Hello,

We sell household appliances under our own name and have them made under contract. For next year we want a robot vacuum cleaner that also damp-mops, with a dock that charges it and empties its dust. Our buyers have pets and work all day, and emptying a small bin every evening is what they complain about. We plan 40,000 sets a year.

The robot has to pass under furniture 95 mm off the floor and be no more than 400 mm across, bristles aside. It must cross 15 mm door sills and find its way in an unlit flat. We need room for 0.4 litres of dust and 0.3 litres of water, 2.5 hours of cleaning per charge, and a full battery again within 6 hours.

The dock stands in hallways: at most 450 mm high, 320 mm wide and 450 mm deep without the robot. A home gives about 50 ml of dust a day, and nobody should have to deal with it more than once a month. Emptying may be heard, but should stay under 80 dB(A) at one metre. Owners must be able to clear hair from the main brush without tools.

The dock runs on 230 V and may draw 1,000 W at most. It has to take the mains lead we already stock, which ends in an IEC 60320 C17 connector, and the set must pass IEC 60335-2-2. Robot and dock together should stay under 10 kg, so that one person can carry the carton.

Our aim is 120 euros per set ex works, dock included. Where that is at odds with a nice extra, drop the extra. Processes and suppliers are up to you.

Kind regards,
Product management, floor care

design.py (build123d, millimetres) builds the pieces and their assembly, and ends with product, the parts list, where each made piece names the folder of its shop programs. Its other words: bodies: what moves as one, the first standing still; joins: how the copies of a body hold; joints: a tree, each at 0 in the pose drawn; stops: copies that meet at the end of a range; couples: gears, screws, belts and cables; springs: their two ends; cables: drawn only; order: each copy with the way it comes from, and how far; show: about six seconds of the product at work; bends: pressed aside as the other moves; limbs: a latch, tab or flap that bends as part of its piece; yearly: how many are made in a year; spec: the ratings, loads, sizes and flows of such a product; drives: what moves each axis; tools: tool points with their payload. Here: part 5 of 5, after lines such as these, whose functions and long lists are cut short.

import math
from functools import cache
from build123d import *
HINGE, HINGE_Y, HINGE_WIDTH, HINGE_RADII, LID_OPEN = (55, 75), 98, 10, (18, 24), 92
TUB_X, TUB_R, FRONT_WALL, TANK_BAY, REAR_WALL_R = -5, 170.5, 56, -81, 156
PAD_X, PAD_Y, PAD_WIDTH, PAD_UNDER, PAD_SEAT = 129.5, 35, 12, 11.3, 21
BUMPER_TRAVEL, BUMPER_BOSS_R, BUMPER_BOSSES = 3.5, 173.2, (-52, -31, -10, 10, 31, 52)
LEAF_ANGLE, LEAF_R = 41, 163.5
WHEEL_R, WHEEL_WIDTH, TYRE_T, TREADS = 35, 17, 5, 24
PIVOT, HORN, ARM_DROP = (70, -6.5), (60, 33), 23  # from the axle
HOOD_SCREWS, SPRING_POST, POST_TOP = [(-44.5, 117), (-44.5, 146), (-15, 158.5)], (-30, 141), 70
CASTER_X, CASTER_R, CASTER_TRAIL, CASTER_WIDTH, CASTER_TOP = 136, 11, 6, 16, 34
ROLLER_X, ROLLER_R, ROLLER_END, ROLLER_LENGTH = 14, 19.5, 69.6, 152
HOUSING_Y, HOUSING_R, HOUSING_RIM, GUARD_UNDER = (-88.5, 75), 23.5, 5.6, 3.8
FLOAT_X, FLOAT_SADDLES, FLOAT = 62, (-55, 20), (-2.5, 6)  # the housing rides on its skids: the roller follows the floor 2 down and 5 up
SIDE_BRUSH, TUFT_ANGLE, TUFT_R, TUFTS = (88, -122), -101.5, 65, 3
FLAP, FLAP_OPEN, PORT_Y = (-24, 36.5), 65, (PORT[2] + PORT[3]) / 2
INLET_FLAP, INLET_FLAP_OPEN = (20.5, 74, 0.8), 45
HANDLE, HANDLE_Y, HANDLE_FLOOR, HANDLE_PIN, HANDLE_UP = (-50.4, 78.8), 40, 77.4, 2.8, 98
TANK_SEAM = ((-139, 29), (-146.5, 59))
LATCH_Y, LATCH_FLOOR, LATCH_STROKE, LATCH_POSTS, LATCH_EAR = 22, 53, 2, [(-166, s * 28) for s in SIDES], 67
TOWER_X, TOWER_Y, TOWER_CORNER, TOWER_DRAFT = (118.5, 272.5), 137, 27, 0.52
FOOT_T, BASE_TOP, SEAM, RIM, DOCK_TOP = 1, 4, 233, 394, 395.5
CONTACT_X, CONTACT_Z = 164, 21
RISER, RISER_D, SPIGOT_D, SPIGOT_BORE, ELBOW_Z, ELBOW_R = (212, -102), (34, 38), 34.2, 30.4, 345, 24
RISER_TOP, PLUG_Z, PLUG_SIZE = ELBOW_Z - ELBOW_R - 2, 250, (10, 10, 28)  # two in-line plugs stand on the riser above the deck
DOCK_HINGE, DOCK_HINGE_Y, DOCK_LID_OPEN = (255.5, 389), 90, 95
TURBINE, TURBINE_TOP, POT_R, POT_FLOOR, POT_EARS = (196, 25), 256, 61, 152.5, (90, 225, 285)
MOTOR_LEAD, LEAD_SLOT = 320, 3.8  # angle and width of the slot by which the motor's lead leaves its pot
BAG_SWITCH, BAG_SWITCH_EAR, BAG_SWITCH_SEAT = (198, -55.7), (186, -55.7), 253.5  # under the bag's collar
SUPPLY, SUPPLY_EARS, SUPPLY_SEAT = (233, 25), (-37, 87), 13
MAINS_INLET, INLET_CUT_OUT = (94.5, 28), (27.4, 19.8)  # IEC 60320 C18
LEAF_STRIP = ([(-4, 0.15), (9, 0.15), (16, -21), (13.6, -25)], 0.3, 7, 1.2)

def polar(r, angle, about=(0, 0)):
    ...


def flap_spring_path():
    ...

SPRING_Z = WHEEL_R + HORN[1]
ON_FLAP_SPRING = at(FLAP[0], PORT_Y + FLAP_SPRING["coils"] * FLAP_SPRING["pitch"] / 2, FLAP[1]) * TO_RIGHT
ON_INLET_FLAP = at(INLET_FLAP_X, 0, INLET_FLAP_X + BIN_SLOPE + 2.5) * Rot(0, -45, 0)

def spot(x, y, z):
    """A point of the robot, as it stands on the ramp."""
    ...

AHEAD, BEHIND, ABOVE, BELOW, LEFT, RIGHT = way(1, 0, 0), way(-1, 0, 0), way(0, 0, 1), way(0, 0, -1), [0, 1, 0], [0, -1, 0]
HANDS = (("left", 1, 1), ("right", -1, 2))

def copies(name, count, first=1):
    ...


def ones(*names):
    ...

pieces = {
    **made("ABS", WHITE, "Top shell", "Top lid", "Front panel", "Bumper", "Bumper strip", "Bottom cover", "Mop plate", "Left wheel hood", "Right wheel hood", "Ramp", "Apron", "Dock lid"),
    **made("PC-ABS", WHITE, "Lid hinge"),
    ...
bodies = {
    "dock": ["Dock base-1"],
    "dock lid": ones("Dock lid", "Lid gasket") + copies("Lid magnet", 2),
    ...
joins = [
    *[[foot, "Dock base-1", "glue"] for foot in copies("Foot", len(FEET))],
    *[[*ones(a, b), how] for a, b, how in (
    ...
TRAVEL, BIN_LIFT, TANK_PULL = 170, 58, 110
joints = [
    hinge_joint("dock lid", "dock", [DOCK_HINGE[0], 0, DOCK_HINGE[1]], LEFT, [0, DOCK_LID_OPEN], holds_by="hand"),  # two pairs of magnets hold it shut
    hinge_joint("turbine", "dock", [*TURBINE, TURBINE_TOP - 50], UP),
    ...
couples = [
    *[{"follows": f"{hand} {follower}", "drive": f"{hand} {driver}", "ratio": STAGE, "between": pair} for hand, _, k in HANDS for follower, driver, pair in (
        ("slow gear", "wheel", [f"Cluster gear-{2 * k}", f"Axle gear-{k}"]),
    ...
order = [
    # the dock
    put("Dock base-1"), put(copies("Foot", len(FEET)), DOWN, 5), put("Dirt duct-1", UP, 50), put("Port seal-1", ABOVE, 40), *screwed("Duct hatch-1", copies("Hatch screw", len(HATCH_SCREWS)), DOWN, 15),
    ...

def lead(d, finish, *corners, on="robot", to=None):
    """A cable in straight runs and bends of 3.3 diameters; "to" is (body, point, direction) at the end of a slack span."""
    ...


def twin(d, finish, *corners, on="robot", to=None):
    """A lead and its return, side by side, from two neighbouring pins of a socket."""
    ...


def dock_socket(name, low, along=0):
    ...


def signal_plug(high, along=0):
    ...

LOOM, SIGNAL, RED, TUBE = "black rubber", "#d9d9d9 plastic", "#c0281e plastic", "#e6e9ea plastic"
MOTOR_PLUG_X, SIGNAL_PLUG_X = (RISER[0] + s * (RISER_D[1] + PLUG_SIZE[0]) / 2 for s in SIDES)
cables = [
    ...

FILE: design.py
    # the dock
    lead(4, LOOM, (TOWER_X[1] - 16, *MAINS_INLET), (241, *MAINS_INLET), (241, SUPPLY[1] + 56, MAINS_INLET[1]), on="dock"),
    lead(3.4, LOOM, (245, SUPPLY[1] - 56, 36), (245, RISER[1], 36), (MOTOR_PLUG_X, RISER[1], 70), (MOTOR_PLUG_X, RISER[1], PLUG_Z), on="dock"),
    lead(3.4, LOOM, (MOTOR_PLUG_X, RISER[1], PLUG_Z + PLUG_SIZE[2]), (MOTOR_PLUG_X, RISER[1], 296), (256, -80, 296), (256, -72, 245), (*polar(82, MOTOR_LEAD, TURBINE), 245),
         (*polar(55.2, MOTOR_LEAD, TURBINE), 245), (*polar(55.2, MOTOR_LEAD, TURBINE), 187), (*polar(36, MOTOR_LEAD, TURBINE), 187), on="dock"),
    lead(2.4, RED, *dock_socket("supply", 25), (SUPPLY[0] - 22, 0, 25), on="dock"),
    lead(1.6, RED, *dock_socket("contacts", 20, 1), (182, PAD_Y, 20), (CONTACT_X + 3.6, PAD_Y, 20), on="dock"),
    lead(1.6, LOOM, *dock_socket("contacts", 17, -1), (184, -PAD_Y, 20), (CONTACT_X + 3.6, -PAD_Y, 20), on="dock"),
    *twin(1.6, SIGNAL, *dock_socket("signals", 34), (207.5, -40, 34), (207.5, -78, 34), (200, -80, 60), (196, -81, 150), (SIGNAL_PLUG_X, RISER[1], 200), (SIGNAL_PLUG_X, RISER[1], PLUG_Z), on="dock"),
    *twin(1.2, SIGNAL, *signal_plug(290), (170, -90, 290), (160, -80, 245), (131.5, -62, 245), (131.5, -14, SEAM + 3), (131.5, 0, SEAM + 3), on="dock"),
    *twin(1.2, SIGNAL, *signal_plug(286, 3), (SIGNAL_PLUG_X, -82, 286), (BAG_SWITCH[0], -74, 258), (BAG_SWITCH[0], BAG_SWITCH[1] - 3.5, 258), on="dock"),
]


def on_leaf(side, corner):
    out, up = LEAF_STRIP[0][corner]
    return spot(*polar(LEAF_R + out, side * LEAF_ANGLE, (TUB_X, 0)), FRONT_WALL + up)


def on_flap_spring(end):
    return [round(v, 3) for v in (ON_FLAP_SPRING * Pos(flap_spring_path() @ end)).position]


def driven(back, drop):
    """The robot so far back from its dock, its arms dropped to follow the ramp; the scanner turns all the way."""
    turns = -math.degrees(back / WHEEL_R)
    return {"robot": -back, "left wheel": turns, "right wheel": turns, "caster": turns * WHEEL_R / CASTER_R, "left arm": drop, "right arm": drop, "scanner": 2 * back}


product = {
    "name": "Robot vacuum and mop with emptying dock",
    "yearly": 40000,
    "pieces": pieces,
    "bodies": bodies,
    "joins": joins,
    "joints": joints,
    "couples": couples,
    "drives": [
        *[{"joint": f"{hand} wheel", "by": [f"Wheel motor-{k}", f"Wheel motor shaft-{k}"], "rated": 0.22, "peak": 0.8, "speed": 490} for hand, _, k in HANDS],
        {"joint": "roller", "by": ones("Roller motor", "Roller motor shaft"), "rated": 0.045, "peak": 0.2, "speed": 7800},
        {"joint": "side brush", "by": ones("Side brush motor", "Side brush shaft"), "rated": 0.02, "peak": 0.1, "speed": 1080},
        {"joint": "scanner", "by": ones("Scanner base", "Scanner head"), "rated": 0.005, "peak": 0.015, "speed": 1980},
        {"joint": "fan", "by": ones("Fan", "Fan impeller"), "rated": 0.008, "peak": 0.015, "speed": 96000},
        {"joint": "turbine", "by": ones("Vacuum motor", "Vacuum rotor"), "rated": 0.2, "peak": 0.6, "speed": 180000},
    ],
    "tools": [{"on": "Bin-1", "at": spot(-35, 0, 55), "payload_kg": 0.15}, {"on": "Tank base-1", "at": spot(-125, 0, 25), "payload_kg": 0.35}],
    "stops": [
        *[{"joint": f"{hand} arm", "at": end, "between": ones(f"{hand.capitalize()} gear case", f"{hand.capitalize()} wheel hood")} for hand, _, _ in HANDS for end in (0, ARM_DROP)],
        {"joint": "roller housing", "at": FLOAT[0], "between": ones("Roller housing", "Bottom cover")},
        {"joint": "roller housing", "at": FLOAT[1], "between": ones("Roller housing", "Chassis")},
        *[{"joint": "bumper", "at": end, "between": ones("Bumper strip", "Chassis")} for end in (0, BUMPER_TRAVEL)],
        {"joint": "top lid", "at": 0, "between": ones("Top lid", "Top shell")},
        {"joint": "top lid", "at": LID_OPEN, "between": ones("Lid hinge", "Top shell")},
        *[{"joint": "dock lid", "at": end, "between": ones("Dock lid", "Bag chamber")} for end in (0, DOCK_LID_OPEN)],
        *[{"joint": "handle", "at": end, "between": ones("Bin handle", "Bin lid")} for end in (0, HANDLE_UP)],
        {"joint": "latch", "at": 0, "between": ones("Tank latch", "Latch washer")},
        {"joint": "latch", "at": LATCH_STROKE, "between": ones("Tank latch", "Tank top")},
        {"joint": "flap", "at": 0, "between": ones("Flap gasket", "Bin")},
        {"joint": "flap", "at": FLAP_OPEN, "between": ones("Emptying flap", "Bin")},
    ],
    "springs": [
        *[{"copy": f"Wheel spring-{k}", "from": ["robot", spot(SPRING_POST[0] + 3.05, s * SPRING_POST[1], SPRING_Z)], "to": [f"{hand} arm", spot(HORN[0] - 2.45, s * SPRING_POST[1], SPRING_Z)]} for hand, s, k in HANDS],
        *[{"copy": f"Latch spring-{k + 1}", "from": ["tank", spot(*p, TANK_SEAM[1][1] + 2)], "to": ["latch", spot(*p, LATCH_EAR)]} for k, p in enumerate(LATCH_POSTS)],
        *[{"copy": f"Bumper spring-{k}", "from": ["robot", on_leaf(s, 0)], "to": ["bumper", on_leaf(s, 2)]} for _, s, k in HANDS],
        {"copy": "Flap spring-1", "from": ["bin", on_flap_spring(1)], "to": ["flap", on_flap_spring(0)]},
    ],
    "bends": [
        *[pair for hand, _, k in HANDS for pair in ([f"Dock contact-{k}", f"Charging pad-{k}"], [f"Drop switch lever-{k}", f"{hand.capitalize()} gear cover-1"])],
        ones("Bin catch", "Top shell"), ones("Inlet sleeve", "Chassis"), *[[tuft, other] for tuft in copies("Tuft", TUFTS) for other in ("Tyre-2", "Ramp-1")],
    ],
    "limbs": [{"name": "inlet flap", "of": "Inlet flap-1", "box": [[-INLET_FLAP[0] - 1, -INLET_FLAP[1], -1], [-2.25, INLET_FLAP[1], 2]],
               "at": [round(v, 3) for v in (ON_INLET_FLAP * Pos(-2.25, 0, INLET_FLAP[2] / 2)).position], "axis": LEFT, "range": [0, INLET_FLAP_OPEN]}],
    "cables": cables,
    "order": order,
    "show": [
        {"move": driven(64, 0), "seconds": 0.5, "steady": True},
        {"move": {**driven(TRAVEL, 7), "fan": 720}, "seconds": 0.9, "steady": True},
        {"move": {"side brush": 720, "roller": -1440, "fan": 1440, "scanner": 720, "top lid": 90}, "seconds": 1.1, "steady": True},
        {"move": {"bin": BIN_LIFT, "handle": 90}, "seconds": 0.6},
        {"move": {"bin": 0, "handle": 0}, "seconds": 0.5},
        {"move": {"top lid": 0}, "seconds": 0.4},
        {"move": driven(64, 0), "seconds": 0.7, "steady": True},
        {"move": driven(0, 0), "seconds": 0.5, "steady": True},
        {"move": {"turbine": 1440, "flap": FLAP_OPEN}, "seconds": 0.6},
        {"move": {"flap": 0, "dock lid": 90}, "seconds": 0.7},
    ],
    "spec": {"grams": 3810 + 5000, "volts": 230, "watts": 1000, "run_hours": 2.5,
             "flows": [{"of": "air", "bar": 0.05, "in": spot(ROLLER_X - 14, 0, HOUSING_RIM + 2), "out": spot(-35, 0, 60), "open": {"inlet flap": INLET_FLAP_OPEN}, "bore": 6}]},
}
